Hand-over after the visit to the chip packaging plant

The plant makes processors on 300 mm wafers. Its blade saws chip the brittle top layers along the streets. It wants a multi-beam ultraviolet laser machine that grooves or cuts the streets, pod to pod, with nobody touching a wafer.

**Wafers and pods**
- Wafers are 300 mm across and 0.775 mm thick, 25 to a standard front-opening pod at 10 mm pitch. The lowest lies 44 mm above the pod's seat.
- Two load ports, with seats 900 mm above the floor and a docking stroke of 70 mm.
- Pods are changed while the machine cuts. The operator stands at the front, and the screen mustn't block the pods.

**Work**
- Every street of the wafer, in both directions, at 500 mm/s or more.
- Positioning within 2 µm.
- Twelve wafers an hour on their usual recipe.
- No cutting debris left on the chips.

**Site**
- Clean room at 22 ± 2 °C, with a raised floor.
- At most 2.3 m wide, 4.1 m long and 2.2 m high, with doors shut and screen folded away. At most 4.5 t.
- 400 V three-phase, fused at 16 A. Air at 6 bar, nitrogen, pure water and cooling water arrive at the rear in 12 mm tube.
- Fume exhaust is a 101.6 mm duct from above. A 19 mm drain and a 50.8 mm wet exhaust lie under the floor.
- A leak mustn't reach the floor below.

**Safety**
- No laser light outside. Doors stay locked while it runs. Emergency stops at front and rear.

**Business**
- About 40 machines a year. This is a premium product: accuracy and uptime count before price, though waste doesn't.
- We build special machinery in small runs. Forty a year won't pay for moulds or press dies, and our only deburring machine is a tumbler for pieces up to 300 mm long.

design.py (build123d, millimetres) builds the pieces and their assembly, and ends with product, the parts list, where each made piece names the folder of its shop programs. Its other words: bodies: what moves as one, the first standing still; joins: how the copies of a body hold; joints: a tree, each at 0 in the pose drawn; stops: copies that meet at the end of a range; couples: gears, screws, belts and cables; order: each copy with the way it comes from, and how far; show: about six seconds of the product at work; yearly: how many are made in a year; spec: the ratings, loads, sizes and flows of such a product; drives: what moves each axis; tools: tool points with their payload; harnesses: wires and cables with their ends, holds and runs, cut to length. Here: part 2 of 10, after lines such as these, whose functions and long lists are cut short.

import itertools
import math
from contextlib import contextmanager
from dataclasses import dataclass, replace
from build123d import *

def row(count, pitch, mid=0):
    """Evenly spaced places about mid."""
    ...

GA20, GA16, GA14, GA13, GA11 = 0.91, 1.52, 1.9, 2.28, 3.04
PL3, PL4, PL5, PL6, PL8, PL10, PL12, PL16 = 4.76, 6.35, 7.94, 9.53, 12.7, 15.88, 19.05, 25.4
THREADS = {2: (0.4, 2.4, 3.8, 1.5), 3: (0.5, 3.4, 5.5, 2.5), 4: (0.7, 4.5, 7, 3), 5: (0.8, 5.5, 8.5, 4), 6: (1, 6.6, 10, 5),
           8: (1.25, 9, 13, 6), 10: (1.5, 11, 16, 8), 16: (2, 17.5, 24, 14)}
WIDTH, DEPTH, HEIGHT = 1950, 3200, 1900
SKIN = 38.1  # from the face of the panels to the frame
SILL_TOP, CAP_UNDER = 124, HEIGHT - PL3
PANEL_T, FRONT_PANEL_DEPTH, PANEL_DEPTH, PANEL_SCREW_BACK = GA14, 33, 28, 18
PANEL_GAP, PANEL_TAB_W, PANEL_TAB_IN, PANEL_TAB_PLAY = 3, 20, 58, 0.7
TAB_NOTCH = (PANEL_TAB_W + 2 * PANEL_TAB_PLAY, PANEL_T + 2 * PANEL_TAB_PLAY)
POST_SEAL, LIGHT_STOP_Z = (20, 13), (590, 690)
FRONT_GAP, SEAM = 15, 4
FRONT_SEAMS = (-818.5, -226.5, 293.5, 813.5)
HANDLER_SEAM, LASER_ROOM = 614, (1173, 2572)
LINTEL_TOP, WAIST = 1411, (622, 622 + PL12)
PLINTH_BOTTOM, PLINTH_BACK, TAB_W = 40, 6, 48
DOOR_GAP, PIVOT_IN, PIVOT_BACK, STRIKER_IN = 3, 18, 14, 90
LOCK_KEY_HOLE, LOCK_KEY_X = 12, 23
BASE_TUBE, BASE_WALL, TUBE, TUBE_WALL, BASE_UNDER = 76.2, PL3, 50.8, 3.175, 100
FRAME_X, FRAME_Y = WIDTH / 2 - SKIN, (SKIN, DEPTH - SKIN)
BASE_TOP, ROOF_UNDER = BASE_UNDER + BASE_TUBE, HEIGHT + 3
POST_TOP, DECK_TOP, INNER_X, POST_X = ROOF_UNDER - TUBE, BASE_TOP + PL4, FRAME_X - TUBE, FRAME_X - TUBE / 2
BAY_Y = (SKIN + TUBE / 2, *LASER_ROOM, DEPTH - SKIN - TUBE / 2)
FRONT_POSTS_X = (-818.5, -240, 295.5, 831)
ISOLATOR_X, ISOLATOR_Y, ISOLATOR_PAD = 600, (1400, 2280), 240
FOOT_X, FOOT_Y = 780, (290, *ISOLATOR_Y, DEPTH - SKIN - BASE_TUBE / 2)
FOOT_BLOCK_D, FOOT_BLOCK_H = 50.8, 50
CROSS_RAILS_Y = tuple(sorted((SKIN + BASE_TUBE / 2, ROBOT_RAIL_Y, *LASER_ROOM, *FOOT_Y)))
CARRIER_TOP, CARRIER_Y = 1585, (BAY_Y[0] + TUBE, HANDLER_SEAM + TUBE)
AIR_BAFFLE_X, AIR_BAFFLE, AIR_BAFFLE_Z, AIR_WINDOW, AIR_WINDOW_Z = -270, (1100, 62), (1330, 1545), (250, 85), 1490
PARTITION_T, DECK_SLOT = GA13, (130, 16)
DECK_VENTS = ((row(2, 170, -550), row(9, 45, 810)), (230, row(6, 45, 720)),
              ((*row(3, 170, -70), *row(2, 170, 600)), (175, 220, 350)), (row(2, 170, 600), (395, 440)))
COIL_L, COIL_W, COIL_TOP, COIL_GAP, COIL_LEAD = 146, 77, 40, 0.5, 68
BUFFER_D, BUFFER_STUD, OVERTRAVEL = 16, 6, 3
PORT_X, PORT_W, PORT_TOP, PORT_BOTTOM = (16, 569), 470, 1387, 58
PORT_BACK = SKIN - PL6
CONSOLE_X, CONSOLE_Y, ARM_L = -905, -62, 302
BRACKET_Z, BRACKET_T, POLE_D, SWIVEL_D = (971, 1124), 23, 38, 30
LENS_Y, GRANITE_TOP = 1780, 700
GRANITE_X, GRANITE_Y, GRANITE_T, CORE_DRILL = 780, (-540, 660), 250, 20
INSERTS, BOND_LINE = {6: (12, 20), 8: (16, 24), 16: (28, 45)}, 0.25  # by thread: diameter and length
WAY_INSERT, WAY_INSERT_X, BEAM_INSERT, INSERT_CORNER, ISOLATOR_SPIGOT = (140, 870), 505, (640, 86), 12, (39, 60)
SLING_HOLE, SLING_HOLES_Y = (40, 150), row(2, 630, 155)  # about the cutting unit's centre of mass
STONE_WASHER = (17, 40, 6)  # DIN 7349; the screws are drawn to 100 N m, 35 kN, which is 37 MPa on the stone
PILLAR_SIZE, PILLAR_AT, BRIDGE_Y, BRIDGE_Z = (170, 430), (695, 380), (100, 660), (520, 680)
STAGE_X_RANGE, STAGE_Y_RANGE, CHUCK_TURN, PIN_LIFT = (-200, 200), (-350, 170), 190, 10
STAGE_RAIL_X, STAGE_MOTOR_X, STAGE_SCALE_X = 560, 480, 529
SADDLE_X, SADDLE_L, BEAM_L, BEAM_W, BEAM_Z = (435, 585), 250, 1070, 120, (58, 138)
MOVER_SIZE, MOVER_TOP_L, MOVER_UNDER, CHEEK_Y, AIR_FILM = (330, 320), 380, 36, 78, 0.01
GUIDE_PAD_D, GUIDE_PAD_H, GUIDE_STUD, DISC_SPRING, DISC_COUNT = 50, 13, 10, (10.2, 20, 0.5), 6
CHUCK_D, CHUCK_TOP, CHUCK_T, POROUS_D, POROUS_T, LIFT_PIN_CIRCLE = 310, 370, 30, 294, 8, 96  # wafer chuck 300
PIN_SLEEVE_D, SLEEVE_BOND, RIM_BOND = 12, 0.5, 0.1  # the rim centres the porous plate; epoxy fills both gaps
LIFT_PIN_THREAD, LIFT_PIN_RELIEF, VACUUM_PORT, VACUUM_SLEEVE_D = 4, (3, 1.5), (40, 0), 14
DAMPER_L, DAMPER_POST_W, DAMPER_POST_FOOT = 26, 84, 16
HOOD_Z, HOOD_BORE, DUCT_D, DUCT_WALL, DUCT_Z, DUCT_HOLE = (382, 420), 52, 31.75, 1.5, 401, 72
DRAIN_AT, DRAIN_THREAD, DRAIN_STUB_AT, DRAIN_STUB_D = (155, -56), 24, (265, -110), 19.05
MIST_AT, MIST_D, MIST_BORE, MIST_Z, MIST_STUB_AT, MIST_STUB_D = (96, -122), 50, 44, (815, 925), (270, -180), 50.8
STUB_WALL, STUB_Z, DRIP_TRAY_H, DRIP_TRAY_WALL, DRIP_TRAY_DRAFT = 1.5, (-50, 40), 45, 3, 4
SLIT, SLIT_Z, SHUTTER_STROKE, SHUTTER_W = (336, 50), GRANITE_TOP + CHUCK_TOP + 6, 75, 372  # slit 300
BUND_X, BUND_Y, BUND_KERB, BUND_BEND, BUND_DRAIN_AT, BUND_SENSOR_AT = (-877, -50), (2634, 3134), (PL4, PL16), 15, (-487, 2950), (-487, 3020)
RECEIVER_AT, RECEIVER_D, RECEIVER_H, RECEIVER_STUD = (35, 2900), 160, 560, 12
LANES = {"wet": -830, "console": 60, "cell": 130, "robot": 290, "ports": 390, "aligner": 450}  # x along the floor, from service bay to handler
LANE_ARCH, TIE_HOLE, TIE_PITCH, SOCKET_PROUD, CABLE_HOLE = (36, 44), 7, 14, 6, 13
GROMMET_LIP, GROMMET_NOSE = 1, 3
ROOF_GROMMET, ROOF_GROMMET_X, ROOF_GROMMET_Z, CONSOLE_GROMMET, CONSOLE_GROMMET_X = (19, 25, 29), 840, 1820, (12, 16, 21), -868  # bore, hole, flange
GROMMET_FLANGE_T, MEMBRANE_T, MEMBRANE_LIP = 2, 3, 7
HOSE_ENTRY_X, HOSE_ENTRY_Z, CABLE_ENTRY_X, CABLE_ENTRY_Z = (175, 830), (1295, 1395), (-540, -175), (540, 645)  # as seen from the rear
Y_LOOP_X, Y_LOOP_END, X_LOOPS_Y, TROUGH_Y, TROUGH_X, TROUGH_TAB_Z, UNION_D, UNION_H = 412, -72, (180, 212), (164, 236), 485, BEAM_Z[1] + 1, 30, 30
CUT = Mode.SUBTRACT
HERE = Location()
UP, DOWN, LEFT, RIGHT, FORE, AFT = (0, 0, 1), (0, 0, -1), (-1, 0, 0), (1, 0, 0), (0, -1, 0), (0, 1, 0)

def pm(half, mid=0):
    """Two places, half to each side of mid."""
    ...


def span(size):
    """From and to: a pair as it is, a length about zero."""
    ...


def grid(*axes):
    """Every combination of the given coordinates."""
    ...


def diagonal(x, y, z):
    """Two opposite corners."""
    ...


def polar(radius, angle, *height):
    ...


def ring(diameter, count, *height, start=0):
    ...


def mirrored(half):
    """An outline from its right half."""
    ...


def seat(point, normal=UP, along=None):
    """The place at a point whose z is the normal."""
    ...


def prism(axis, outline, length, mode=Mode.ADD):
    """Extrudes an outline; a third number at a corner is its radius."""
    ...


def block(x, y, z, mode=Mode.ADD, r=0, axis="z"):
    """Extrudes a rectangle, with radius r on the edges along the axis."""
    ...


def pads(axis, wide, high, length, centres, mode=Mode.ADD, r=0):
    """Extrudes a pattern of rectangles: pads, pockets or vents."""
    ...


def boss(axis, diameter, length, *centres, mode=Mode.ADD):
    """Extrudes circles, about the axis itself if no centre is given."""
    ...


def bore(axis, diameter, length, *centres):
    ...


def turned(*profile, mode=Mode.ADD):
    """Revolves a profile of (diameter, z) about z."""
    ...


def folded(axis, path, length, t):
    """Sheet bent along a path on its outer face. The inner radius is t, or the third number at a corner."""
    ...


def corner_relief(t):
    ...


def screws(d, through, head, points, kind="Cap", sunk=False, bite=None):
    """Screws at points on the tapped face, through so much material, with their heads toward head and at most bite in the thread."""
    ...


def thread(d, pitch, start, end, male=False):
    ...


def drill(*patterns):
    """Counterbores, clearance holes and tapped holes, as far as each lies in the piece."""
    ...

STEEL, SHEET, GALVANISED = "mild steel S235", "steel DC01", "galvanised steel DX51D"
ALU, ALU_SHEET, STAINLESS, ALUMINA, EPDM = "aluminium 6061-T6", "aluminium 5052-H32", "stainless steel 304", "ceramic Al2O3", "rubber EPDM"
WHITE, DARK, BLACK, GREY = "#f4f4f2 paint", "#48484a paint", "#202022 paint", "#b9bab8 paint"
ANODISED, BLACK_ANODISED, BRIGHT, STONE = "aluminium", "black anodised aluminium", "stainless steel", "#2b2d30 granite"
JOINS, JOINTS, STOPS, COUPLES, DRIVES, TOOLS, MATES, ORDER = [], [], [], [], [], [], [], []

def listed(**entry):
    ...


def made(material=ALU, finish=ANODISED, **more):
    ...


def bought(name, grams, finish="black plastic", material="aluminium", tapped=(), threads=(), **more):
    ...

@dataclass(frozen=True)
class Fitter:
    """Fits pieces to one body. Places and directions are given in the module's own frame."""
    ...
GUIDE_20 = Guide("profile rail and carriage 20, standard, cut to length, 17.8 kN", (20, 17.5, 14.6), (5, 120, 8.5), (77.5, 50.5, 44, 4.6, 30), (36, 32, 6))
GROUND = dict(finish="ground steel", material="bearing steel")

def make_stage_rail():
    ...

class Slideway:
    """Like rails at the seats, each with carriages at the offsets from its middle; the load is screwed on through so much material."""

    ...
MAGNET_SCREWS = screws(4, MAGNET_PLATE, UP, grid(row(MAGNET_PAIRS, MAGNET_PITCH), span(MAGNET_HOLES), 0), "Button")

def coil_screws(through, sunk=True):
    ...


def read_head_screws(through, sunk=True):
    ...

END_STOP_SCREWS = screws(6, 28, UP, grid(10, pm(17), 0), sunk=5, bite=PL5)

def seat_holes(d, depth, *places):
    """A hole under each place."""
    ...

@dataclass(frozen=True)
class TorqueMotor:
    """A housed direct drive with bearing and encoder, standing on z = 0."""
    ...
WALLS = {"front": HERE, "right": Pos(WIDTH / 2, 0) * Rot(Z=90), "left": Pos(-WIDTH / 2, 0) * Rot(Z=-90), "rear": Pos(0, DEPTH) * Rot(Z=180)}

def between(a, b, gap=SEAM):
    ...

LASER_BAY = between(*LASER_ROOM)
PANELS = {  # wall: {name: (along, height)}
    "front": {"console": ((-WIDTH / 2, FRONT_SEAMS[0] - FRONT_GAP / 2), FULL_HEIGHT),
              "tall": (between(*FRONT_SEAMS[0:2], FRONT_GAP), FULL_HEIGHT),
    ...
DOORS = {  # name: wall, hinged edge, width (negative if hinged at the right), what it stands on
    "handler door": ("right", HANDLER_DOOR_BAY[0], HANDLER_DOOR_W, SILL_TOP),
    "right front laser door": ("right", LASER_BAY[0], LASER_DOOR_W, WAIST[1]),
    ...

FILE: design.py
PLINTH_X, PLINTH_RETURN, PLINTH_JOINT = WIDTH / 2 - PLINTH_BACK, 16, -364
PORT_BAY = (FRONT_SEAMS[1] - 6, FRONT_SEAMS[3] + FRONT_GAP / 2)
PLINTHS = {  # name: wall, along
    "front": ("front", (PLINTH_RETURN + 2 - PLINTH_X, PLINTH_JOINT - 1)), "filler": ("front", (PLINTH_JOINT + 1, PORT_BAY[0])),
    "corner": ("front", (PORT_BAY[1], PLINTH_X - PLINTH_RETURN - 2)), "rear": ("rear", pm(PLINTH_X - PLINTH_RETURN - 2)),
    "right front": ("right", (PLINTH_BACK, LASER_ROOM[0] - 1)), "right rear": ("right", (LASER_ROOM[0] + 1, DEPTH - PLINTH_BACK)),
    "left front": ("left", (1 - LASER_ROOM[0], -PLINTH_BACK)), "left rear": ("left", (PLINTH_BACK - DEPTH, -1 - LASER_ROOM[0])),
}
PLINTH_TABS = {"front": (-806, -410), "right": (170, 1024, 1352), "left": (), "rear": ()}
SILL_Z, CAP_Z = (SILL_TOP - PL3, SILL_TOP), (CAP_UNDER, HEIGHT)


def panel_screw(wall, name):
    """Up through the sill into the panel's lower flange."""
    along, (bottom, _) = PANELS[wall][name]
    return screws(4, PL3, DOWN, [(sum(along) / 2, PANEL_SCREW_BACK, bottom)], "Button", bite=6)


def tab_notches(wall, z):
    """Where the two tabs on each panel's upper flange hook into the ledge at z."""
    return [x for along, (_, top) in PANELS[wall].values() if math.isclose(top + PANEL_GAP, z[0]) for x in between(*along, 2 * PANEL_TAB_IN)]


def plinth_screws(name):
    start, end = PLINTHS[name][1]
    count = 2 + int((end - start) // 1500)
    return screws(4, GA16, DOWN, grid(row(count, max(end - start - 200, 30) / (count - 1), (start + end) / 2), 28, SILL_Z[0]), "Button", bite=4.6)


def square_tube(side, wall, length, *patterns, key_holes=()):
    with BuildPart() as p:
        block(side, side, (0, length), r=2 * wall)
        block(side - 2 * wall, side - 2 * wall, (0, length), CUT, r=wall)
        drill(*patterns)
        for place in key_holes:
            seat_holes(LOCK_KEY_HOLE, side, place)
    return p.part


@made(STEEL, DARK)
def make_base_side_rail():
    return square_tube(BASE_TUBE, BASE_WALL, DEPTH - 2 * SKIN)


@made(STEEL, DARK)
def make_base_cross_rail():
    return square_tube(BASE_TUBE, BASE_WALL, 2 * (FRAME_X - BASE_TUBE))


@made(STEEL, DARK)
def make_post():
    return square_tube(TUBE, TUBE_WALL, POST_TOP - BASE_TOP)


ROOFS = list(itertools.pairwise((FRAME_Y[0], *LASER_ROOM, FRAME_Y[1])))
TOP_RAIL_SEATS = [seat((x, SKIN, POST_TOP + TUBE / 2), AFT) for x in pm(POST_X)]
CARRIER_SEATS = [seat((-FRAME_X, y, CARRIER_TOP - TUBE / 2), RIGHT) for y in CARRIER_Y]
TOP_TIE_SEATS = [seat((-INNER_X, y, POST_TOP + TUBE / 2), RIGHT) for y in BAY_Y]


def roof_screws(bay):
    return screws(5, GA14, UP, grid(pm(POST_X), between(*bay, 300), ROOF_UNDER), "Button", bite=10.5)


def lock_screws(wall):
    return DOOR_SWITCH_SCREWS.at(*(WALLS[wall] * Pos(X=edge) * striker_seat(width) for side, edge, width, _ in DOORS.values() if side == wall))


def lock_releases(wall):
    """On the top rail, over each side door's lock: here a key reaches its release from outside."""
    return [WALLS[wall] * Pos(X=edge) * striker_seat(width) * Pos(0, SKIN + TUBE / 2, ROOF_UNDER) for side, edge, width, _ in DOORS.values() if side == wall]


@made(STEEL, DARK)
def make_top_side_rail():
    sides = list(zip(("left", "right"), TOP_RAIL_SEATS))
    locks = (lock_screws(wall).within(place) for wall, place in sides)
    releases = [place.inverse() * release for wall, place in sides for release in lock_releases(wall)]
    return square_tube(TUBE, TUBE_WALL, DEPTH - 2 * SKIN, *(roof_screws(bay).within(TOP_RAIL_SEATS[0]) for bay in ROOFS), *locks, key_holes=releases)


@made(STEEL, DARK)
def make_top_cross_rail():
    return square_tube(TUBE, TUBE_WALL, 2 * INNER_X, lock_screws("rear").within(TOP_TIE_SEATS[-1]))


@made(STEEL, DARK)
def make_ceiling_carrier():
    return square_tube(TUBE, TUBE_WALL, 2 * FRAME_X)


@made(STEEL, DARK)
def make_foot_block():
    with BuildPart() as p:
        boss("z", FOOT_BLOCK_D, (0, FOOT_BLOCK_H))
        bore("z", 20, (0, FOOT_BLOCK_H))
    return p.part


@bought("bolt-down levelling foot 100, stud M20, 1500 kg, for two floor anchors M12", 1100, BRIGHT, "steel", threads=[thread(20, 2.5, (0, 0, 34), (0, 0, 84), True)])
def make_levelling_foot():
    with BuildPart() as p:
        turned((0, 0), (100, 0), (100, 8), (44, 22), (20, 22), (20, 84), (0, 84))
        prism("z", ring(30, 6), (22, 34))
        block(50, 170, (0, 8), r=12)
        bore("z", 14, (0, 8), *grid(0, pm(68)))
    return p.part


ISOLATOR_FEET = screws(10, 12, UP, diagonal(90, 90, 0), bite=18)


@made(STEEL, DARK)
def make_isolator_pad():
    with BuildPart() as p:
        block(ISOLATOR_PAD, ISOLATOR_PAD, (-PL12, 0), r=10)
        drill(ISOLATOR_FEET)
    return p.part


@made(STEEL, GREY)
def make_handler_deck():
    """The clean air leaves through its slots."""
    with BuildPart() as p:
        block(pm(INNER_X - 1), (SKIN + TUBE + 1, LASER_ROOM[0] - 10), (-PL4, 0))
        pads("z", *DECK_SLOT, (-PL4, 0), [place for x, y in DECK_VENTS for place in grid(x, y)], CUT, r=7)
        for d, point in ((DRAIN_STUB_D, DRAIN_STUB_AT), (MIST_STUB_D, MIST_STUB_AT)):
            seat_holes(d + 0.4, PL4, CELL * Pos(*point))
        feet = ROBOT_FOOT_SCREWS.at(ROBOT), LEG_FEET.at(*ALIGNER_SIDES).at(ALIGNER), CELL_FEET.at(*CELL_LEGS).at(CELL)
        drill(*(s.within(DECK) for s in feet))
    return wired(make_handler_deck, p.part)


def stub(d):
    """Welded into the deck from below; the fab's line comes up to it through the raised floor."""
    with BuildPart() as p:
        boss("z", d, STUB_Z)
        bore("z", d - 2 * STUB_WALL, STUB_Z)
    return p.part


@made(STAINLESS, BRIGHT)
def make_drain_stub():
    return stub(DRAIN_STUB_D)


@made(STAINLESS, BRIGHT)
def make_mist_stub():
    return stub(MIST_STUB_D)


@made(SHEET, GREY)
def make_laser_room_floor():
    """Seal-welded round the isolators' pads, so that no air comes up from the fab's floor."""
    with BuildPart() as p:
        block(pm(INNER_X - 1), between(*LASER_ROOM, 20), (0, GA14))
        pads("z", ISOLATOR_PAD + 0.3, ISOLATOR_PAD + 0.3, (0, GA14), grid(pm(ISOLATOR_X), ISOLATOR_Y), CUT, r=10)
    return wired(make_laser_room_floor, p.part)


@made(STEEL, GREY)
def make_service_deck():
    with BuildPart() as p:
        block(pm(INNER_X - 1), (LASER_ROOM[1] + 10, FRAME_Y[1] - 20), (-PL4, 0))
        bore("z", RECEIVER_STUD, (-PL4, 0), RECEIVER_AT)
        bore("z", DRAIN_STUB_D + 0.4, (-PL4, 0), BUND_DRAIN_AT)
        drill(*(unit.feet.at(unit.place).within(DECK) for unit in (CHILLER, COLLECTOR, TRANSFORMER, COMPUTER)))
    return p.part


def cable_ways(hand):
    """Arches over the lanes on the floor, and grommet holes under the roof."""
    wide, high = LANE_ARCH
    bore("y", ROOF_GROMMET[1], (0, PARTITION_T), *grid(pm(ROOF_GROMMET_X), ROOF_GROMMET_Z))
    pads("y", wide, 2 * high, (0, PARTITION_T), [(hand * x, BASE_TOP) for x in LANES.values()], CUT, r=15)


@made(SHEET, GREY)
def make_front_partition():
    with BuildPart() as p:
        block(pm(INNER_X), (0, PARTITION_T), (BASE_TOP, POST_TOP))
        block(SLIT[0], (0, PARTITION_T), pm(SLIT[1] / 2, SLIT_Z), CUT, r=3, axis="y")  # slit 300
        pads("y", *AIR_WINDOW, (0, PARTITION_T), grid(row(4, AIR_WINDOW[0] + 15, AIR_BAFFLE_X), AIR_WINDOW_Z), CUT, r=8)
        cable_ways(1)
        drill(*(s.at(Pos(Z=SLIT_Z)) for s in (SHUTTER_GUIDE_SCREWS.at(*SHUTTER_GUIDES), SHUTTER_FOOT_SCREWS)))
    return wired(make_front_partition, p.part)


@made(SHEET, BLACK)
def make_air_baffle():
    """One on each side of the partition's windows, open below. They lead 240 m3/h of the filter fan's air down over the wafer,
    at a loss of 3 Pa, and give light no straight way back."""
    (wide, deep), (bottom, top), relief = AIR_BAFFLE, AIR_BAFFLE_Z, corner_relief(GA16)
    with BuildPart() as p:
        folded("z", mirrored([(wide / 2, 0), (wide / 2, deep)]), (bottom, top - relief), GA16)
        folded("x", [(0, top), (deep, top), (deep, bottom)], wide - 2 * relief, GA16)
        block(wide, (0, deep - relief), (top - GA16, top))  # the flanges close the corners, which are welded
        pads("z", GA16, deep - relief, (top - relief, top - GA16 - 0.3), grid(span(wide - GA16), (deep - relief) / 2))
    return p.part


@made(SHEET, GREY)
def make_rear_partition():
    with BuildPart() as p:
        block(pm(INNER_X), (0, PARTITION_T), (BASE_TOP, POST_TOP))
        cable_ways(-1)
        bore("y", DUCT_HOLE, (0, PARTITION_T), (0, GRANITE_TOP + DUCT_Z))
        drill(ELECTRICS_PLATE_SCREWS.at(ELECTRICS_ON_WALL), AIR_PLATE_SCREWS.at(AIR_ON_WALL))
    return wired(make_rear_partition, p.part)


def membrane(make, x, z):
    """Bonded over the rear partition's holes, it closes round each bundle: it keeps that off the steel, and the light in."""
    with BuildPart() as p:
        block(x, (PARTITION_T, PARTITION_T + MEMBRANE_T), z, r=10, axis="y")
    return wired(make, p.part)


@made(EPDM, "black rubber")
def make_hose_membrane():
    return membrane(make_hose_membrane, HOSE_ENTRY_X, HOSE_ENTRY_Z)


@made(EPDM, "black rubber")
def make_cable_membrane():
    return membrane(make_cable_membrane, CABLE_ENTRY_X, CABLE_ENTRY_Z)


@made(EPDM, "black rubber")
def make_arch_membrane():
    """Closes the arches round their trunks, against the service bay's air."""
    return membrane(make_arch_membrane, between(-max(LANES.values()), -min(LANES.values()), -2 * LANE_ARCH[0]), (BASE_TOP, BASE_TOP + LANE_ARCH[1] + 20))


@bought("convoluted rubber boot for tube 32, flange 96, 20 mm of travel each way", 45, "black rubber", "rubber", flexible=True)
def make_duct_boot():
    """Keeps light and fume in, while the duct sways with the granite. Its cuff is stretched 3 % over the duct."""
    cuff = DUCT_D - 1
    folds = [(DUCT_HOLE + 6, 2), (DUCT_HOLE + 10, 12), (58, 20), (72, 30), (46, 38), (58, 48), (cuff + 3, 56)]
    with BuildPart() as p:
        turned((DUCT_HOLE + 3, 0), (96, 0), (96, 2), *folds, (cuff + 3, 68), (cuff, 68), *((d - 3, z) for d, z in reversed(folds)))
    return p.part


@bought("self-adhesive EPDM sponge strip 20 x 13, cut to length", 70, "black rubber", "foam")
def make_post_seal():
    """A panel's flange presses 3 into it, and so closes the partition's end."""
    with BuildPart() as p:
        block(POST_SEAL[0], (SKIN - POST_SEAL[1], SKIN), (SILL_TOP, CAP_UNDER))
    return p.part


def grommet(clear, hole, flange, sheet):
    """Pushed in from the sheet's face, z = 0, until its tapered lip springs out behind."""
    top, bottom = GROMMET_FLANGE_T, -sheet - GROMMET_NOSE
    with BuildPart() as p:
        turned((clear, top), (flange, top), (flange, 0), (hole, 0), (hole, -sheet), (hole + 2 * GROMMET_LIP, -sheet), (hole - 2, bottom), (clear, bottom))
        fillet(p.edges().filter_by(GeomType.CIRCLE).group_by(Axis.Z)[-1], 0.8)
    return p.part


@bought("push-in rubber grommet for a 25 mm hole, 25 x 19, 2 mm panel", 2.5, "black rubber", "rubber", flexible=True)
def make_partition_grommet():
    return grommet(*ROOF_GROMMET, PARTITION_T)


@bought("push-in rubber grommet for a 16 mm hole, 16 x 12, 2 mm panel", 1.3, "black rubber", "rubber", flexible=True)
def make_console_grommet():
    return grommet(*CONSOLE_GROMMET, PANEL_T)


@made(STEEL, GREY)
def make_port_wall():
    """The upright face to which both load ports are bolted."""
    with BuildPart() as p:
        block((FRONT_SEAMS[1] - 5, FRONT_SEAMS[3] + 5), (PORT_BACK, SKIN), (BASE_UNDER, LINTEL_TOP - PL3))
        pads("y", 396, 1040, (PORT_BACK, SKIN), grid(PORT_X, 740), CUT, r=10)
        pads("y", 100, 120, (PORT_BACK, SKIN), grid(PORT_X, 1260), CUT, r=10)  # the lamp board's plug
        drill(PORT_BOLTS.at(*(Pos(X=x) for x in PORT_X)))
    return p.part


@made(STEEL, DARK)
def make_console_pad():
    with BuildPart() as p:
        block(pm(42), (PANEL_T, SKIN), (0, BRACKET_T))
        drill(BRACKET_SCREWS)
    return p.part


def pivots_at(wall, top):
    """The door pivots in the ledge whose upper face lies at top."""
    return [(edge + math.copysign(PIVOT_IN, width), PIVOT_BACK) for side, edge, width, bottom in DOORS.values() if side == wall and top in (bottom, HEIGHT)]


def ledge(wall, along, z):
    """A flat bar on the frame's face, with the holes for the panels, plinths and door pivots that it holds."""
    with BuildPart() as p:
        block(along, (0, SKIN), z)
        drill(*(panel_screw(wall, name) for name in PANELS[wall]))
        for x in tab_notches(wall, z):
            block(pm(TAB_NOTCH[0] / 2, x), (SKIN - TAB_NOTCH[1], SKIN), z, CUT)
        drill(*(plinth_screws(name) for name in PLINTHS if PLINTHS[name][0] == wall))
        for point in pivots_at(wall, z[1]):
            bore("z", 8, z, point)
            if z == WAIST:
                bore("z", 14, (z[0], z[1] - PL3), point)
    return p.part


@made(STEEL, DARK)
def make_right_sill():
    return ledge("right", (0, DEPTH), SILL_Z)


@made(STEEL, DARK)
def make_left_sill():
    return ledge("left", (-DEPTH, 0), SILL_Z)


@made(STEEL, DARK)
def make_front_sill():
    return ledge("front", (-FRAME_X, PORT_BAY[0]), SILL_Z)


@made(STEEL, DARK)
def make_corner_sill():
    return ledge("front", (PORT_BAY[1], FRAME_X), SILL_Z)


@made(STEEL, DARK)
def make_rear_sill():
    return ledge("rear", pm(FRAME_X), SILL_Z)


@made(STEEL, DARK)
def make_right_cap():
    return ledge("right", (0, DEPTH), CAP_Z)


@made(STEEL, DARK)
def make_left_cap():
    return ledge("left", (-DEPTH, 0), CAP_Z)


@made(STEEL, DARK)
def make_front_cap():
    return ledge("front", pm(FRAME_X), CAP_Z)


@made(STEEL, DARK)
def make_rear_cap():
    return ledge("rear", pm(FRAME_X), CAP_Z)


@made(STEEL, GREY)
def make_lintel():
    return ledge("front", between(FRONT_SEAMS[1], FRONT_SEAMS[3], FRONT_GAP), (LINTEL_TOP - PL3, LINTEL_TOP))


@made(STEEL, WHITE)
def make_waist_rail():
    return ledge("right", LASER_BAY, WAIST)


@made(STEEL, DARK)
def make_light_stop():
    """Stands behind the gaps above and below the waist rail, from post to post."""
    with BuildPart() as p:
        block(between(*LASER_ROOM, TUBE), (SKIN, SKIN + PL4), LIGHT_STOP_Z)
    return p.part


@made(STAINLESS, BRIGHT)
def make_plinth_tab():
    """Locates a plinth by a notch in its upper edge."""
    with BuildPart() as p:
        block(TAB_W, (PLINTH_BACK - 2, 20), (-PL4, 0), r=2)
    return p.part


DECK = Pos(Z=DECK_TOP)
FRONT_PARTITION = Pos(Y=LASER_ROOM[0] - PARTITION_T / 2)
REAR_PARTITION = Pos(Y=LASER_ROOM[1] + PARTITION_T / 2) * Rot(Z=180)


def fit_frame():
    """One weldment, MIG; sheets are stitched."""
    m = Fitter(HERE)
    mid = BASE_UNDER + BASE_TUBE / 2
    left = m.put(make_base_side_rail, at=seat((BASE_TUBE / 2 - FRAME_X, SKIN, mid), AFT))
    cross = {y: m.put(make_base_cross_rail, RIGHT, at=seat((BASE_TUBE - FRAME_X, y, mid), RIGHT), weld=left) for y in CROSS_RAILS_Y}
    right = m.put(make_base_side_rail, RIGHT, at=seat((FRAME_X - BASE_TUBE / 2, SKIN, mid), AFT), weld=cross.values())
    front, rear = cross[CROSS_RAILS_Y[0]], cross[CROSS_RAILS_Y[-1]]
    for x, y in grid(pm(FOOT_X), FOOT_Y):
        m.put(make_foot_block, DOWN, at=Pos(x, y, BASE_UNDER - FOOT_BLOCK_H), weld=cross[y])
    seats = [m.put(make_isolator_pad, at=Pos(x, y, BASE_TOP + PL12), weld=cross[y]) for x, y in grid(pm(ISOLATOR_X), ISOLATOR_Y)]
    m.put(make_handler_deck, at=DECK, weld=[left, right])
    m.put(make_laser_room_floor, at=Pos(Z=BASE_TOP), weld=[left, right, *seats])
    deck = m.put(make_service_deck, at=DECK, weld=[left, right, cross[LASER_ROOM[1]], rear])
    m.put(make_bund_kerb, at=DECK, weld=deck)
    legs = [m.put(make_shelf_leg, at=REAR_PARTITION * DECK * Pos(*point), weld=deck) for point in SHELF_LEGS]
    m.put(make_service_shelf, at=REAR_PARTITION, travel=100, weld=legs)
    for make, point in ((make_drain_stub, DRAIN_STUB_AT), (make_mist_stub, MIST_STUB_AT)):
        m.put(make, at=CELL * DECK * Pos(*point), weld="Handler deck-1")
    m.put(make_drain_stub, DOWN, at=DECK * Pos(*BUND_DRAIN_AT, -STUB_Z[1]), weld=deck)
    posts = {y: [m.put(make_post, at=Pos(x, y, BASE_TOP), weld=rail) for x, rail in zip(pm(POST_X), (left, right))] for y in (*BAY_Y, HANDLER_SEAM)}
    front_posts = [m.put(make_post, at=Pos(x, BAY_Y[0], BASE_TOP), weld=front) for x in FRONT_POSTS_X]
    for make, place, y in zip((make_front_partition, make_rear_partition), (FRONT_PARTITION, REAR_PARTITION), LASER_ROOM):
        m.put(make, at=place, travel=POST_TOP, weld=[*posts[y], cross[y]])
    for side in SIDES:
        m.at(Pos(AIR_BAFFLE_X, LASER_ROOM[0]) * side).put(make_air_baffle, AFT, at=Pos(Y=PARTITION_T / 2), weld="Front partition-1")
    carriers = [m.put(make_ceiling_carrier, AFT, at=place, weld=posts[y]) for place, y in zip(CARRIER_SEATS, (BAY_Y[0], HANDLER_SEAM))]
    m.put(make_handler_ceiling, travel=330, weld=[*carriers, "Front partition-1"])
    tops = [m.put(make_top_side_rail, at=place, weld=[pair[k] for pair in posts.values()]) for k, place in enumerate(TOP_RAIL_SEATS)]
    ties = [m.put(make_top_cross_rail, at=place, weld=tops + front_posts * (y == BAY_Y[0])) for place, y in zip(TOP_TIE_SEATS, BAY_Y)]
    wall = m.put(make_port_wall, FORE, weld=[front, *front_posts[1:]])
    for z in BRACKET_Z:
        m.put(make_console_pad, FORE, at=Pos(CONSOLE_X, 0, z), weld=posts[BAY_Y[0]][0])
    for make, side, on in ((make_lintel, "front", wall), (make_front_sill, "front", front), (make_corner_sill, "front", front), (make_rear_sill, "rear", rear),
                           (make_right_sill, "right", right), (make_left_sill, "left", left), (make_front_cap, "front", ties[0]),
                           (make_rear_cap, "rear", ties[-1]), (make_right_cap, "right", tops[1]), (make_left_cap, "left", tops[0])):
        m.at(WALLS[side]).put(make, FORE, weld=on)
    waist = m.at(WALLS["right"]).put(make_waist_rail, FORE, weld=[posts[y][1] for y in LASER_ROOM])
    m.at(WALLS["right"]).put(make_light_stop, AFT, weld=waist)
    for side, places in PLINTH_TABS.items():
        for along in places:
            m.at(WALLS[side]).put(make_plinth_tab, DOWN, at=Pos(along, 0, SILL_Z[0]), weld=f"{side.capitalize()} sill-1")
    for x, y in grid(pm(FOOT_X), FOOT_Y):
        m.put(make_levelling_foot, DOWN, at=Pos(x, y))
    for x, y in grid(pm(ROOF_GROMMET_X), LASER_ROOM):
        wall = "Front partition-1" if y == LASER_ROOM[0] else "Rear partition-1"
        m.at(seat((x, y - PARTITION_T / 2, ROOF_GROMMET_Z), FORE)).put(make_partition_grommet, snap=wall, travel=10)
    for make in (make_hose_membrane, make_cable_membrane, make_arch_membrane):
        m.put(make, FORE, at=REAR_PARTITION, glue="Rear partition-1")
    m.at(REAR_PARTITION * seat((0, PARTITION_T, GRANITE_TOP + DUCT_Z), AFT)).put(make_duct_boot, glue="Rear partition-1")
    for k, (side, hand) in enumerate((("left", -1), ("right", 1))):
        for y, along in zip(LASER_ROOM, between(*LASER_ROOM, -POST_SEAL[0])):
            m.at(WALLS[side]).put(make_post_seal, FORE, at=Pos(X=hand * along), glue=posts[y][k])


# ======== Cutting stage ========

STAGE = Pos(0, LENS_Y, GRANITE_TOP)
THETA = TorqueMotor("direct-drive motor with encoder, 200 x 110, 20 N m, 230 V 400 W, two-way rotary union in its hole 50, vacuum port in its face", 200, 110, 50, 150, (175, 125), 6)
STAGE_MID = sum(STAGE_Y_RANGE) / 2
ISOLATOR_H = GRANITE_TOP - GRANITE_T - BASE_TOP - PL12
ISOLATORS = [Pos(x, y - LENS_Y, -GRANITE_T - ISOLATOR_H) for x, y in grid(pm(ISOLATOR_X), ISOLATOR_Y)]
PILLARS = [Pos(x, PILLAR_AT[1]) for x in pm(PILLAR_AT[0])]
PILLAR_BOLTS = screws(16, GRANITE_T, DOWN, grid(0, pm(170), 0), sunk=20)
BRIDGE_BOLTS = screws(16, BRIDGE_Z[1] - BRIDGE_Z[0], UP, grid(0, pm(150), BRIDGE_Z[0]), sunk=30)
SIDES = [Rot(Z=angle) for angle in (0, 180)]  # the two saddles are alike
WAY_INSERTS = [Pos(Y=STAGE_MID) * side * Pos(X=WAY_INSERT_X) for side in SIDES]
STAGE_WAY = Slideway(make_stage_rail, [seat((x, STAGE_MID, 0), UP, AFT) for x in pm(STAGE_RAIL_X)], pm(85, -STAGE_MID), BEAM_Z[0] - GUIDE_20.top, sunk=8)
Y_MAGNETS = [seat((x, STAGE_MID, 0), UP, AFT) for x in (STAGE_MOTOR_X, -STAGE_MOTOR_X)]
Y_COIL, Y_HEAD = seat((STAGE_MOTOR_X, 0, 0), UP, AFT), seat((STAGE_SCALE_X, 0, 0), UP, AFT)
Y_STOPS = [seat((x, end + way[1] * (SADDLE_L / 2 + 18), 0), UP, way) for x in pm(STAGE_SCALE_X - 6) for end, way in zip(STAGE_Y_RANGE, (FORE, AFT))]
BEAM_SCREWS = screws(8, BEAM_Z[1] - BEAM_Z[0] + DAMPER_POST_FOOT, UP, grid(505, pm(30), BEAM_Z[0]), sunk=8, bite=12)
TROUGH_SCREWS = screws(6, GA13, UP, grid(pm(TROUGH_X - 20), 105, BEAM_Z[0]), bite=14)
BEAM_TOP, X_SCALE_Y = Pos(Z=BEAM_Z[1]), -50
X_HEAD = Pos(0, X_SCALE_Y, BEAM_Z[1])
MOVER_FLOOR, MOVER_CEILING = MOVER_UNDER + PL12, BEAM_Z[1] + COIL_TOP
LIFT_PADS, GUIDE_PADS = grid(pm(145), pm(125)), grid(pm(140), sum(BEAM_Z) / 2)
CHEEK_FEET = screws(6, PL12, DOWN, grid(pm(115), CHEEK_Y + PL12 / 2, MOVER_FLOOR), sunk=True, bite=13)
CHEEK_HEADS = screws(6, PL12, UP, grid(pm(140), CHEEK_Y + PL12 / 2, MOVER_CEILING), sunk=True, bite=13)
THETA_SEAT = Pos(Z=MOVER_CEILING + PL12)
DAMPER_SEAT = seat((STAGE_X_RANGE[1] + OVERTRAVEL + MOVER_TOP_L / 2 + DAMPER_L, 0, MOVER_CEILING + 10), LEFT)
HUB_Z = (MOVER_CEILING + PL12 + THETA.high, CHUCK_TOP - CHUCK_T)
CHUCK_SCREWS = screws(6, 10, DOWN, ring(232, 3, HUB_Z[1]))
PIN_CYLINDER_SCREWS = screws(4, 8, UP, diagonal(8, 8, HUB_Z[0]), sunk=True, bite=8.5)
SPIDER_Z = (HUB_Z[0] + 4.5, HUB_Z[0] + 9, HUB_Z[0] + 18.5)
SPIDER_SCREW = screws(3, SPIDER_Z[2] - SPIDER_Z[0], UP, [(0, 0, SPIDER_Z[0])], sunk=True)
LIFT_PINS = ring(LIFT_PIN_CIRCLE, 3, start=90)


@bought("rubber-air spring isolator on pedestal, with level valve, 900 kg at 5.5 bar, 780 N/mm every way (6 Hz), damping 0.15, stops at 1 mm, transport lock",
        14000, "#30507a paint", "steel")
def make_air_isolator():
    """Stiff enough for the hand-over: the stage's travel moves the chuck by 0.3, and the stops keep it within the hand's clearance of 3."""
    top = ISOLATOR_H
    with BuildPart() as p:
        block(220, 220, (0, 12), r=15)
        turned((0, 12), (170, 12), (170, top - 62), (160, top - 62), (160, top - 34), (0, top - 34))  # pedestal and spring
        turned((0, top - 34), (184, top - 34), (184, top - 12), (150, top), (0, top))  # bell, which holds the stops
        boss("z", ISOLATOR_SPIGOT[0], (top, top + ISOLATOR_SPIGOT[1]))
        block((78, 115), 40, (150, 200), r=4)  # levelling valve
        drill(ISOLATOR_FEET)
    return wired(make_air_isolator, p.part)


def insert_seats(pattern):
    return [place * Pos(Z=-pattern.grip) for place in pattern.places]

def insert_holes(*patterns):
    """Stone takes no thread: each screw goes into a bonded insert."""
    for pattern in patterns:
        d, length = INSERTS[pattern.d]
        seat_holes(d + 2 * BOND_LINE, length, *insert_seats(pattern))


def washer_seats(pattern):
    """Flat counterbores for the washers that spread each screw's load on the stone."""
    _, d, t = STONE_WASHER
    seat_holes(d + 2, pattern.sink + t, *(place * Pos(Z=pattern.sink) for place in pattern.places))


@bought("heavy washer DIN 7349 M16, 17 x 40 x 6", 48, BRIGHT, "stainless steel")
def make_stone_washer():
    hole, d, t = STONE_WASHER
    with BuildPart() as p:
        turned((hole, -t), (d, -t), (d, 0), (hole, 0))
    return p.part


def bolt_stone(m, pattern):
    for place in pattern.places:
        m.at(place).put(make_stone_washer)
    m.screw(pattern)


def threaded_insert(size):
    d, length = INSERTS[size]
    with BuildPart() as p:
        turned((size, 0), (d, 0), (d, -length), (size, -length))
        for z in row(2, length / 3, -length / 2):  # keys for the resin
            turned((d - 2, z - 1), (d, z - 1), (d, z + 1), (d - 2, z + 1), mode=CUT)
    return p.part


def bought_insert(size, grams):
    d, length = INSERTS[size]
    return bought(f"threaded insert for bonding into stone, M{size}, {d} x {length}", grams, BRIGHT, "stainless steel",
                  threads=[thread(size, THREADS[size][0], (0, 0, 0), (0, 0, -length))])


@bought_insert(6, 13)
def make_small_insert():
    return threaded_insert(6)


@bought_insert(8, 27)
def make_medium_insert():
    return threaded_insert(8)


@bought_insert(16, 145)
def make_large_insert():
    return threaded_insert(16)


def fit_stone(m, make, name, *patterns):
    """Brings a block of granite with the inserts for these screws bonded in."""
    inserts = {6: make_small_insert, 8: make_medium_insert, 16: make_large_insert}
    with m.group(name):
        stone = m.put(make)
        for pattern in patterns:
            for place in insert_seats(pattern):
                m.at(place).put(inserts[pattern.d], glue=stone)


@made("granite", STONE)
def make_granite_base():
    """Its lapped face carries the air pads; it lies on the isolators, over their spigots."""
    with BuildPart() as p:
        block(pm(GRANITE_X), GRANITE_Y, (-GRANITE_T, 0))
        for side in (-1, 1):  # for lifting spigots, whose slings rise to a spreader clear of the bridge
            seat_holes(*SLING_HOLE, *(seat((side * GRANITE_X, y, -GRANITE_T / 2), (side, 0, 0)) for y in SLING_HOLES_Y))
        bore("z", ISOLATOR_SPIGOT[0] + 1, (-GRANITE_T, ISOLATOR_SPIGOT[1] + 2 - GRANITE_T), *(tuple(place.position)[:2] for place in ISOLATORS))
        pads("z", *(size + 2 * BOND_LINE for size in WAY_INSERT), (-PL5, 0), grid(pm(WAY_INSERT_X), STAGE_MID), CUT, r=INSERT_CORNER)
        drill(PILLAR_BOLTS.at(*PILLARS))
        seat_holes(CORE_DRILL, GRANITE_T, *PILLAR_BOLTS.at(*PILLARS).places)
        washer_seats(PILLAR_BOLTS.at(*PILLARS))
    return p.part


@made("stainless steel 430", "ground steel")
def make_way_insert():
    """Bonded flush into the base; it has the threads for a rail, a magnet track and two end stops."""
    with BuildPart() as p:
        block(*WAY_INSERT, (-PL5, 0), r=INSERT_CORNER)
        drill(*(s.within(WAY_INSERTS[0]) for s in (STAGE_WAY.fixing, MAGNET_SCREWS.at(*Y_MAGNETS), END_STOP_SCREWS.at(*Y_STOPS))))
    return p.part


@made("stainless steel 430", "ground steel")
def make_beam_insert():
    with BuildPart() as p:
        block(*BEAM_INSERT, (-PL5, 0), r=INSERT_CORNER)
        drill(MAGNET_SCREWS)
    return p.part


@made("granite", STONE)
def make_granite_pillar():
    with BuildPart() as p:
        block(*PILLAR_SIZE, (0, BRIDGE_Z[0]))
        bore("x", 40, PILLAR_SIZE[0], (0, 380))  # lifting bar
        insert_holes(PILLAR_BOLTS, BRIDGE_BOLTS)
    return p.part


@made("granite", STONE)
def make_granite_bridge():
    with BuildPart() as p:
        block(pm(GRANITE_X), BRIDGE_Y, BRIDGE_Z)
        bore("z", 16, (BRIDGE_Z[1] - 35, BRIDGE_Z[1]), *grid(pm(750), PILLAR_AT[1]))  # expanding lifting pins
        drill(BRIDGE_BOLTS.at(*PILLARS))
        washer_seats(BRIDGE_BOLTS.at(*PILLARS))
        insert_holes(HEAD_PLATE_SCREWS, BREADBOARD_SCREWS, DUCT_HANGER_SCREWS)
    return p.part


@made()
def make_stage_saddle():
    with BuildPart() as p:
        block(SADDLE_X, SADDLE_L, (GUIDE_20.top, BEAM_Z[0]))
        block((SADDLE_X[0] - 10, STAGE_MOTOR_X + 40), COIL_L + 24, (GUIDE_20.top, COIL_TOP), CUT, r=8)
        bore("z", CABLE_HOLE, (GUIDE_20.top, BEAM_Z[0]), *grid((STAGE_MOTOR_X, STAGE_SCALE_X), pm(COIL_LEAD)))
        drill(TROUGH_SCREWS.at(*SIDES))
        drill(STAGE_WAY.load, BEAM_SCREWS, coil_screws(BEAM_Z[0] - COIL_TOP).at(Y_COIL), read_head_screws(BEAM_Z[0] - GUIDE_20.top).at(Y_HEAD))
    return p.part


@bought("elastomer profile damper 28 x 26, 30 J in 12 mm, on screw M6", 16, "black rubber", "rubber", threads=[thread(6, 1, (0, 0, 0), (0, 0, -12), True)])
def make_stage_damper():
    """Stops the mover from its full speed, 18 J."""
    with BuildPart() as p:
        turned((0, -12), (BUFFER_STUD, -12), (BUFFER_STUD, 0), (21, 0), (28, 8), (28, 18), (21, 26), (13, 26), (13, 10), (0, 10))
    return p.part


@made()
def make_damper_post():
    """Holds the damper over the cables, on the beam's middle and 27 under the mover's centre of mass, so that a stop doesn't tip the air pads."""
    (face, _, z), foot, end = DAMPER_SEAT.position, BEAM_Z[1], BEAM_L / 2
    with BuildPart() as p:
        prism("y", [(face + 24, foot), (end, foot), (end, foot + DAMPER_POST_FOOT), (face + 56, foot + DAMPER_POST_FOOT, 8), (face + 56, z + 15), (face, z + 15),
                    (face, z - 15), (face + 24, z - 15, 8)], DAMPER_POST_W)
        seat_holes(BUFFER_STUD, 15, DAMPER_SEAT)
        drill(BEAM_SCREWS)
    return p.part


@made(STAINLESS, BRIGHT)
def make_cable_trough():
    """Spans the saddles behind the mover; the loops of the x axis roll in it, and two tabs on the beam lead those of the y axis."""
    (front, back), z, over = TROUGH_Y, BEAM_Z[0], TROUGH_TAB_Z
    with BuildPart() as p:
        folded("x", [(85, z), (back, z), (back, z + 30)], pm(TROUGH_X), GA13)
        block(pm(Y_LOOP_X - 16), (0, front), pm(5, z), CUT, r=10)
        for x in pm(Y_LOOP_X):
            folded("x", [(Y_LOOP_END - 12, over + GA13), (72, over + GA13), (72, z + GA13), (85, z + GA13)], pm(16, x), GA13)
        drill(TROUGH_SCREWS)
    return wired(make_cable_trough, p.part)


@made("granite", STONE)
def make_stage_beam():
    """Its lapped flanks guide the mover."""
    with BuildPart() as p:
        block(BEAM_L, BEAM_W, BEAM_Z)
        block(*(size + 2 * BOND_LINE for size in BEAM_INSERT), (BEAM_Z[1] - PL5, BEAM_Z[1]), CUT, r=INSERT_CORNER)
        drill(BEAM_SCREWS.at(*SIDES))
    return p.part


def air_pad(d, high, stud, end):
    with BuildPart() as p:
        turned((0, AIR_FILM), (d, AIR_FILM), (d, high - 4), (d - 12, high), (stud, high), (stud, end), (0, end))
        prism("z", ring(stud / 2, 6), (end - 5, end), CUT)
    return p.part


@bought("air bearing pad 65 x 20, porous carbon, 665 N at 4 bar, on ball stud M12", 185, BLACK_ANODISED,
        threads=[thread(12, 1.75, (0, 0, 22), (0, 0, 64), True)])
def make_lift_air_pad():
    return air_pad(65, 20, 12, 64)


@bought("air bearing pad 50 x 13, porous carbon, 355 N at 4 bar, on ball stud M10", 75, BLACK_ANODISED, threads=[thread(GUIDE_STUD, 1.5, (0, 0, 14), (0, 0, 45), True)])
def make_guide_air_pad():
    """The two fixed pads guide the mover; their studs only square it to the beam."""
    return air_pad(GUIDE_PAD_D, GUIDE_PAD_H, GUIDE_STUD, 45)


@bought("air bearing pad 50 x 13, porous carbon, 355 N at 4 bar, on plain ball stem 10 e7 with a draw thread M4", 75, BLACK_ANODISED)
def make_preload_air_pad():
    """Slides in its cheek, so that the springs set all four films. A screw draws it back while the beam goes in."""
    return air_pad(GUIDE_PAD_D, GUIDE_PAD_H, GUIDE_STUD - 0.04, 36)


@bought("stack of six disc springs DIN 2093 C 20 x 10.2 x 0.5 in series, free length 6.9, 215 N at 5", 5.5, "blackened steel", "spring steel")
def make_pad_spring():
    (hole, d, t), high = DISC_SPRING, (CHEEK_Y - BEAM_W / 2 - GUIDE_PAD_H) / DISC_COUNT
    with BuildPart() as p:
        for k in range(DISC_COUNT):
            (a, b), z = ((hole, d), (d, hole))[1 - k % 2], GUIDE_PAD_H + k * high
            land = math.copysign(1, b - a)
            turned((a, z), (a + land, z), (b, z + high - t), (b, z + high), (b - land, z + high), (a, z + t))
    return p.part


def thin_nut(d, flats):
    with BuildPart() as p:
        prism("z", ring(flats / math.cos(math.pi / 6), 6), (0, d / 2))
        bore("z", d, (0, d / 2))
    return p.part


@listed(bought="ISO4035 M12", finish=BRIGHT)
def make_lift_pad_nut():
    return thin_nut(12, 18)


@listed(bought="ISO4035 M10", finish=BRIGHT)
def make_guide_pad_nut():
    return thin_nut(10, 16)


@made(threads=[thread(12, 1.75, (*point, MOVER_UNDER), (*point, MOVER_FLOOR)) for point in LIFT_PADS])
def make_mover_base():
    with BuildPart() as p:
        block(*MOVER_SIZE, (MOVER_UNDER, MOVER_FLOOR), r=20)
        pads("z", 130, 110, (MOVER_UNDER, MOVER_FLOOR), grid(pm(85), 0), CUT, r=15)
        bore("z", 12, (MOVER_UNDER, MOVER_FLOOR), *LIFT_PADS)
        drill(CHEEK_FEET.at(*SIDES))
    return wired(make_mover_base, p.part)


def cheek():
    with BuildPart() as p:
        block(MOVER_SIZE[0], (CHEEK_Y, CHEEK_Y + PL12), (MOVER_FLOOR, MOVER_CEILING))
        pads("y", 80, 60, (CHEEK_Y, CHEEK_Y + PL12), grid(pm(55), 116), CUT, r=12)
        bore("y", GUIDE_STUD, (CHEEK_Y, CHEEK_Y + PL12), *GUIDE_PADS)
        drill(CHEEK_FEET, CHEEK_HEADS)
    return p.part


@made(threads=[thread(GUIDE_STUD, 1.5, (x, CHEEK_Y, z), (x, CHEEK_Y + PL12, z)) for x, z in GUIDE_PADS])
def make_mover_cheek():
    """Tapped for the fixed pads' studs."""
    return cheek()


@made()
def make_preload_cheek():
    """Reamed for the sprung pads' stems."""
    return cheek()


X_HEAD_SCREWS = read_head_screws(COIL_TOP - GUIDE_20.top + PL12).at(X_HEAD)


@made()
def make_mover_top():
    """Its tongue carries the moving ends of the cable loops."""
    with BuildPart() as p:
        half = MOVER_TOP_L / 2
        prism("z", mirrored([(half, -110, 10), (half, 110, 10), (20, 110, 12), (20, TROUGH_Y[1] - 6, 6)]), (MOVER_CEILING, MOVER_CEILING + PL12))
        block((104, 134), (-62, 14), (MOVER_CEILING, MOVER_CEILING + PL12), CUT, r=10)  # the leads of coil and read head
        drill(CHEEK_HEADS.at(*SIDES), coil_screws(PL12).at(BEAM_TOP), THETA.base_screws(PL12, True).at(THETA_SEAT), X_HEAD_SCREWS)
    return wired(make_mover_top, p.part)


@made()
def make_read_head_spacer():
    with BuildPart() as p:
        block(35, pm(7, X_SCALE_Y), (BEAM_Z[1] + GUIDE_20.top, MOVER_CEILING))
        drill(X_HEAD_SCREWS)
    return p.part


@bought(THETA.name, 8400, BLACK_ANODISED, tapped=[THETA.base_screws(0)])
def make_chuck_motor_stator():
    with BuildPart() as p:
        add(THETA.stator())
        turned((0, 0), (THETA.hole, 0), (THETA.hole, 15), (UNION_D, 15), (UNION_D, UNION_H - 5), (0, UNION_H - 5))
    return wired(make_chuck_motor_stator, p.part)


@bought(THETA.name, 5600, tapped=[THETA.load_screws(0)], **GROUND)
def make_chuck_motor_rotor():
    with BuildPart() as p:
        add(THETA.rotor())
        turned((UNION_D + 0.2, 15.1), (THETA.hole, 15.1), (THETA.hole, UNION_H), (0, UNION_H), (0, UNION_H - 4), (UNION_D + 0.2, UNION_H - 4))
        bore("z", 5, (UNION_H, THETA.high), VACUUM_PORT)  # from the rotary union
    return p.part


@made()
def make_chuck_hub():
    with BuildPart() as p:
        bottom, top = HUB_Z
        turned((12, bottom), (160, bottom), (160, top - 10), (250, top - 10), (250, top), (140, top), (140, bottom + 8), (12, bottom + 8))
        bore("z", VACUUM_SLEEVE_D + 0.5, HUB_Z, VACUUM_PORT)
        drill(THETA.load_screws(8).at(THETA_SEAT), CHUCK_SCREWS, PIN_CYLINDER_SCREWS)
    return p.part


@bought("soft silicone tube 14 x 7, cut square, 37 long", 5, "white plastic", "silicone")
def make_vacuum_sleeve():
    """Stands in the hub. The chuck squeezes it onto the rotor's port, and so comes off with no hose to undo."""
    z = between(*HUB_Z, -4)
    with BuildPart() as p:
        boss("z", VACUUM_SLEEVE_D, z)
        bore("z", 7, z)
    return p.part


PIN_CYLINDER = "compact air cylinder, bore 12, stroke 10, spring return, front mounting"


@bought(PIN_CYLINDER, 80, ANODISED, tapped=[PIN_CYLINDER_SCREWS])
def make_pin_cylinder_barrel():
    with BuildPart() as p:
        block(27.5, 27.5, (HUB_Z[0] - 45, HUB_Z[0]), r=3)
        bore("z", 6.1, (HUB_Z[0] - 36, HUB_Z[0]))
        drill(PIN_CYLINDER_SCREWS)
    return p.part


@bought(PIN_CYLINDER, 8, tapped=[SPIDER_SCREW], **GROUND)
def make_pin_cylinder_rod():
    with BuildPart() as p:
        boss("z", 6, (HUB_Z[0] - 36, SPIDER_Z[0]))
        drill(SPIDER_SCREW)
    return p.part


def lift_pin_thread(point, top, male=False):
    return thread(LIFT_PIN_THREAD, THREADS[LIFT_PIN_THREAD][0], (*point, SPIDER_Z[1]), (*point, top), male)


@made(threads=[lift_pin_thread(point, SPIDER_Z[2]) for point in LIFT_PINS])
def make_pin_spider():
    with BuildPart() as p:
        under, plate, top = SPIDER_Z
        prism("z", [corner for a in (90, 210, 330) for corner in (polar(55, a - 7), polar(55, a + 7), (*polar(13, a + 60), 6))], (plate, top))
        boss("z", 10, (under, plate))
        bore("z", LIFT_PIN_THREAD, (plate, top), *LIFT_PINS)
        drill(SPIDER_SCREW)
    return p.part


@made("PEEK", "#b9a888 plastic", threads=[lift_pin_thread((0, 0), SPIDER_Z[2] - LIFT_PIN_RELIEF[1], True)])
def make_lift_pin():
    """Once screwed in, the three are faced 0.2 under the chuck's top; drawn flush"""
    with BuildPart() as p:
        (_, foot, shoulder), (neck, relief) = SPIDER_Z, LIFT_PIN_RELIEF
        turned((0, foot), (neck, foot), (LIFT_PIN_THREAD, foot + 0.5), (LIFT_PIN_THREAD, shoulder - relief), (neck, shoulder - relief), (neck, shoulder),
               (6, shoulder), (6, CHUCK_TOP - 1), (4, CHUCK_TOP), (0, CHUCK_TOP))
    return p.part


@made()
def make_chuck_body():
    """Rings and one straight channel under the porous plate lead to the vacuum port; rim and pin sleeves seal."""
    with BuildPart() as p:
        floor = CHUCK_TOP - POROUS_T
        turned((0, HUB_Z[1]), (CHUCK_D - 40, HUB_Z[1]), (CHUCK_D, floor - 6), (CHUCK_D, CHUCK_TOP), (POROUS_D, CHUCK_TOP), (POROUS_D, floor), (0, floor))
        for d in (40, 140, 200, 260):
            turned((d - 6, floor), (d - 6, floor - 2), (d + 6, floor - 2), (d + 6, floor), mode=CUT)
        block(260, 6, (floor - 2, floor), CUT)
        boss("z", PIN_SLEEVE_D, (floor, CHUCK_TOP), *LIFT_PINS)
        bore("z", 6.3, (HUB_Z[1], CHUCK_TOP), *LIFT_PINS)
        bore("z", 5, (HUB_Z[1], floor), VACUUM_PORT)
        drill(CHUCK_SCREWS)
    return p.part


@made(ALUMINA, "#8b8478 ceramic")
def make_porous_plate():
    """Porous alumina"""
    with BuildPart() as p:
        boss("z", POROUS_D - 2 * RIM_BOND, (CHUCK_TOP - POROUS_T, CHUCK_TOP))
        bore("z", PIN_SLEEVE_D + 2 * SLEEVE_BOND, (CHUCK_TOP - POROUS_T, CHUCK_TOP), *LIFT_PINS)
    return p.part


def fit_chuck(mover):
    turn = mover.joint("chuck turn", "hinge", UP, pm(CHUCK_TURN), (0, 0, HUB_Z[0]))
    pins = turn.joint("lift pins", "slide", UP, (0, PIN_LIFT), (0, 0, HUB_Z[0]))
    mover.motor(turn, THETA_SEAT, make_chuck_motor_stator, make_chuck_motor_rotor, UP, (20, 60, 360))
    mover.screw(THETA.base_screws(PL12, True).at(THETA_SEAT))
    with turn.group("chuck hub"):
        turn.put(make_chuck_hub)
        turn.motor(pins, HERE, make_pin_cylinder_barrel, make_pin_cylinder_rod, DOWN, (43, 60, 30))
        turn.screw(PIN_CYLINDER_SCREWS)
        pins.put(make_pin_spider, UP, SPIDER_SCREW)
        tips = [pins.put(make_lift_pin, at=Pos(*point)) for point in LIFT_PINS]
    turn.screw(THETA.load_screws(8).at(THETA_SEAT))
    turn.put(make_vacuum_sleeve, at=Pos(*VACUUM_PORT))
    with turn.group("chuck", travel=120):
        body = turn.put(make_chuck_body)
        turn.put(make_porous_plate, glue=body)
    turn.screw_each(CHUCK_SCREWS)
    turn.tool(body, (0, 0, CHUCK_TOP), 0.5)
    MATES.append([body, "wafer chuck 300", turn.point((0, 0, CHUCK_TOP)), turn.way(UP)])
    return pins, tips
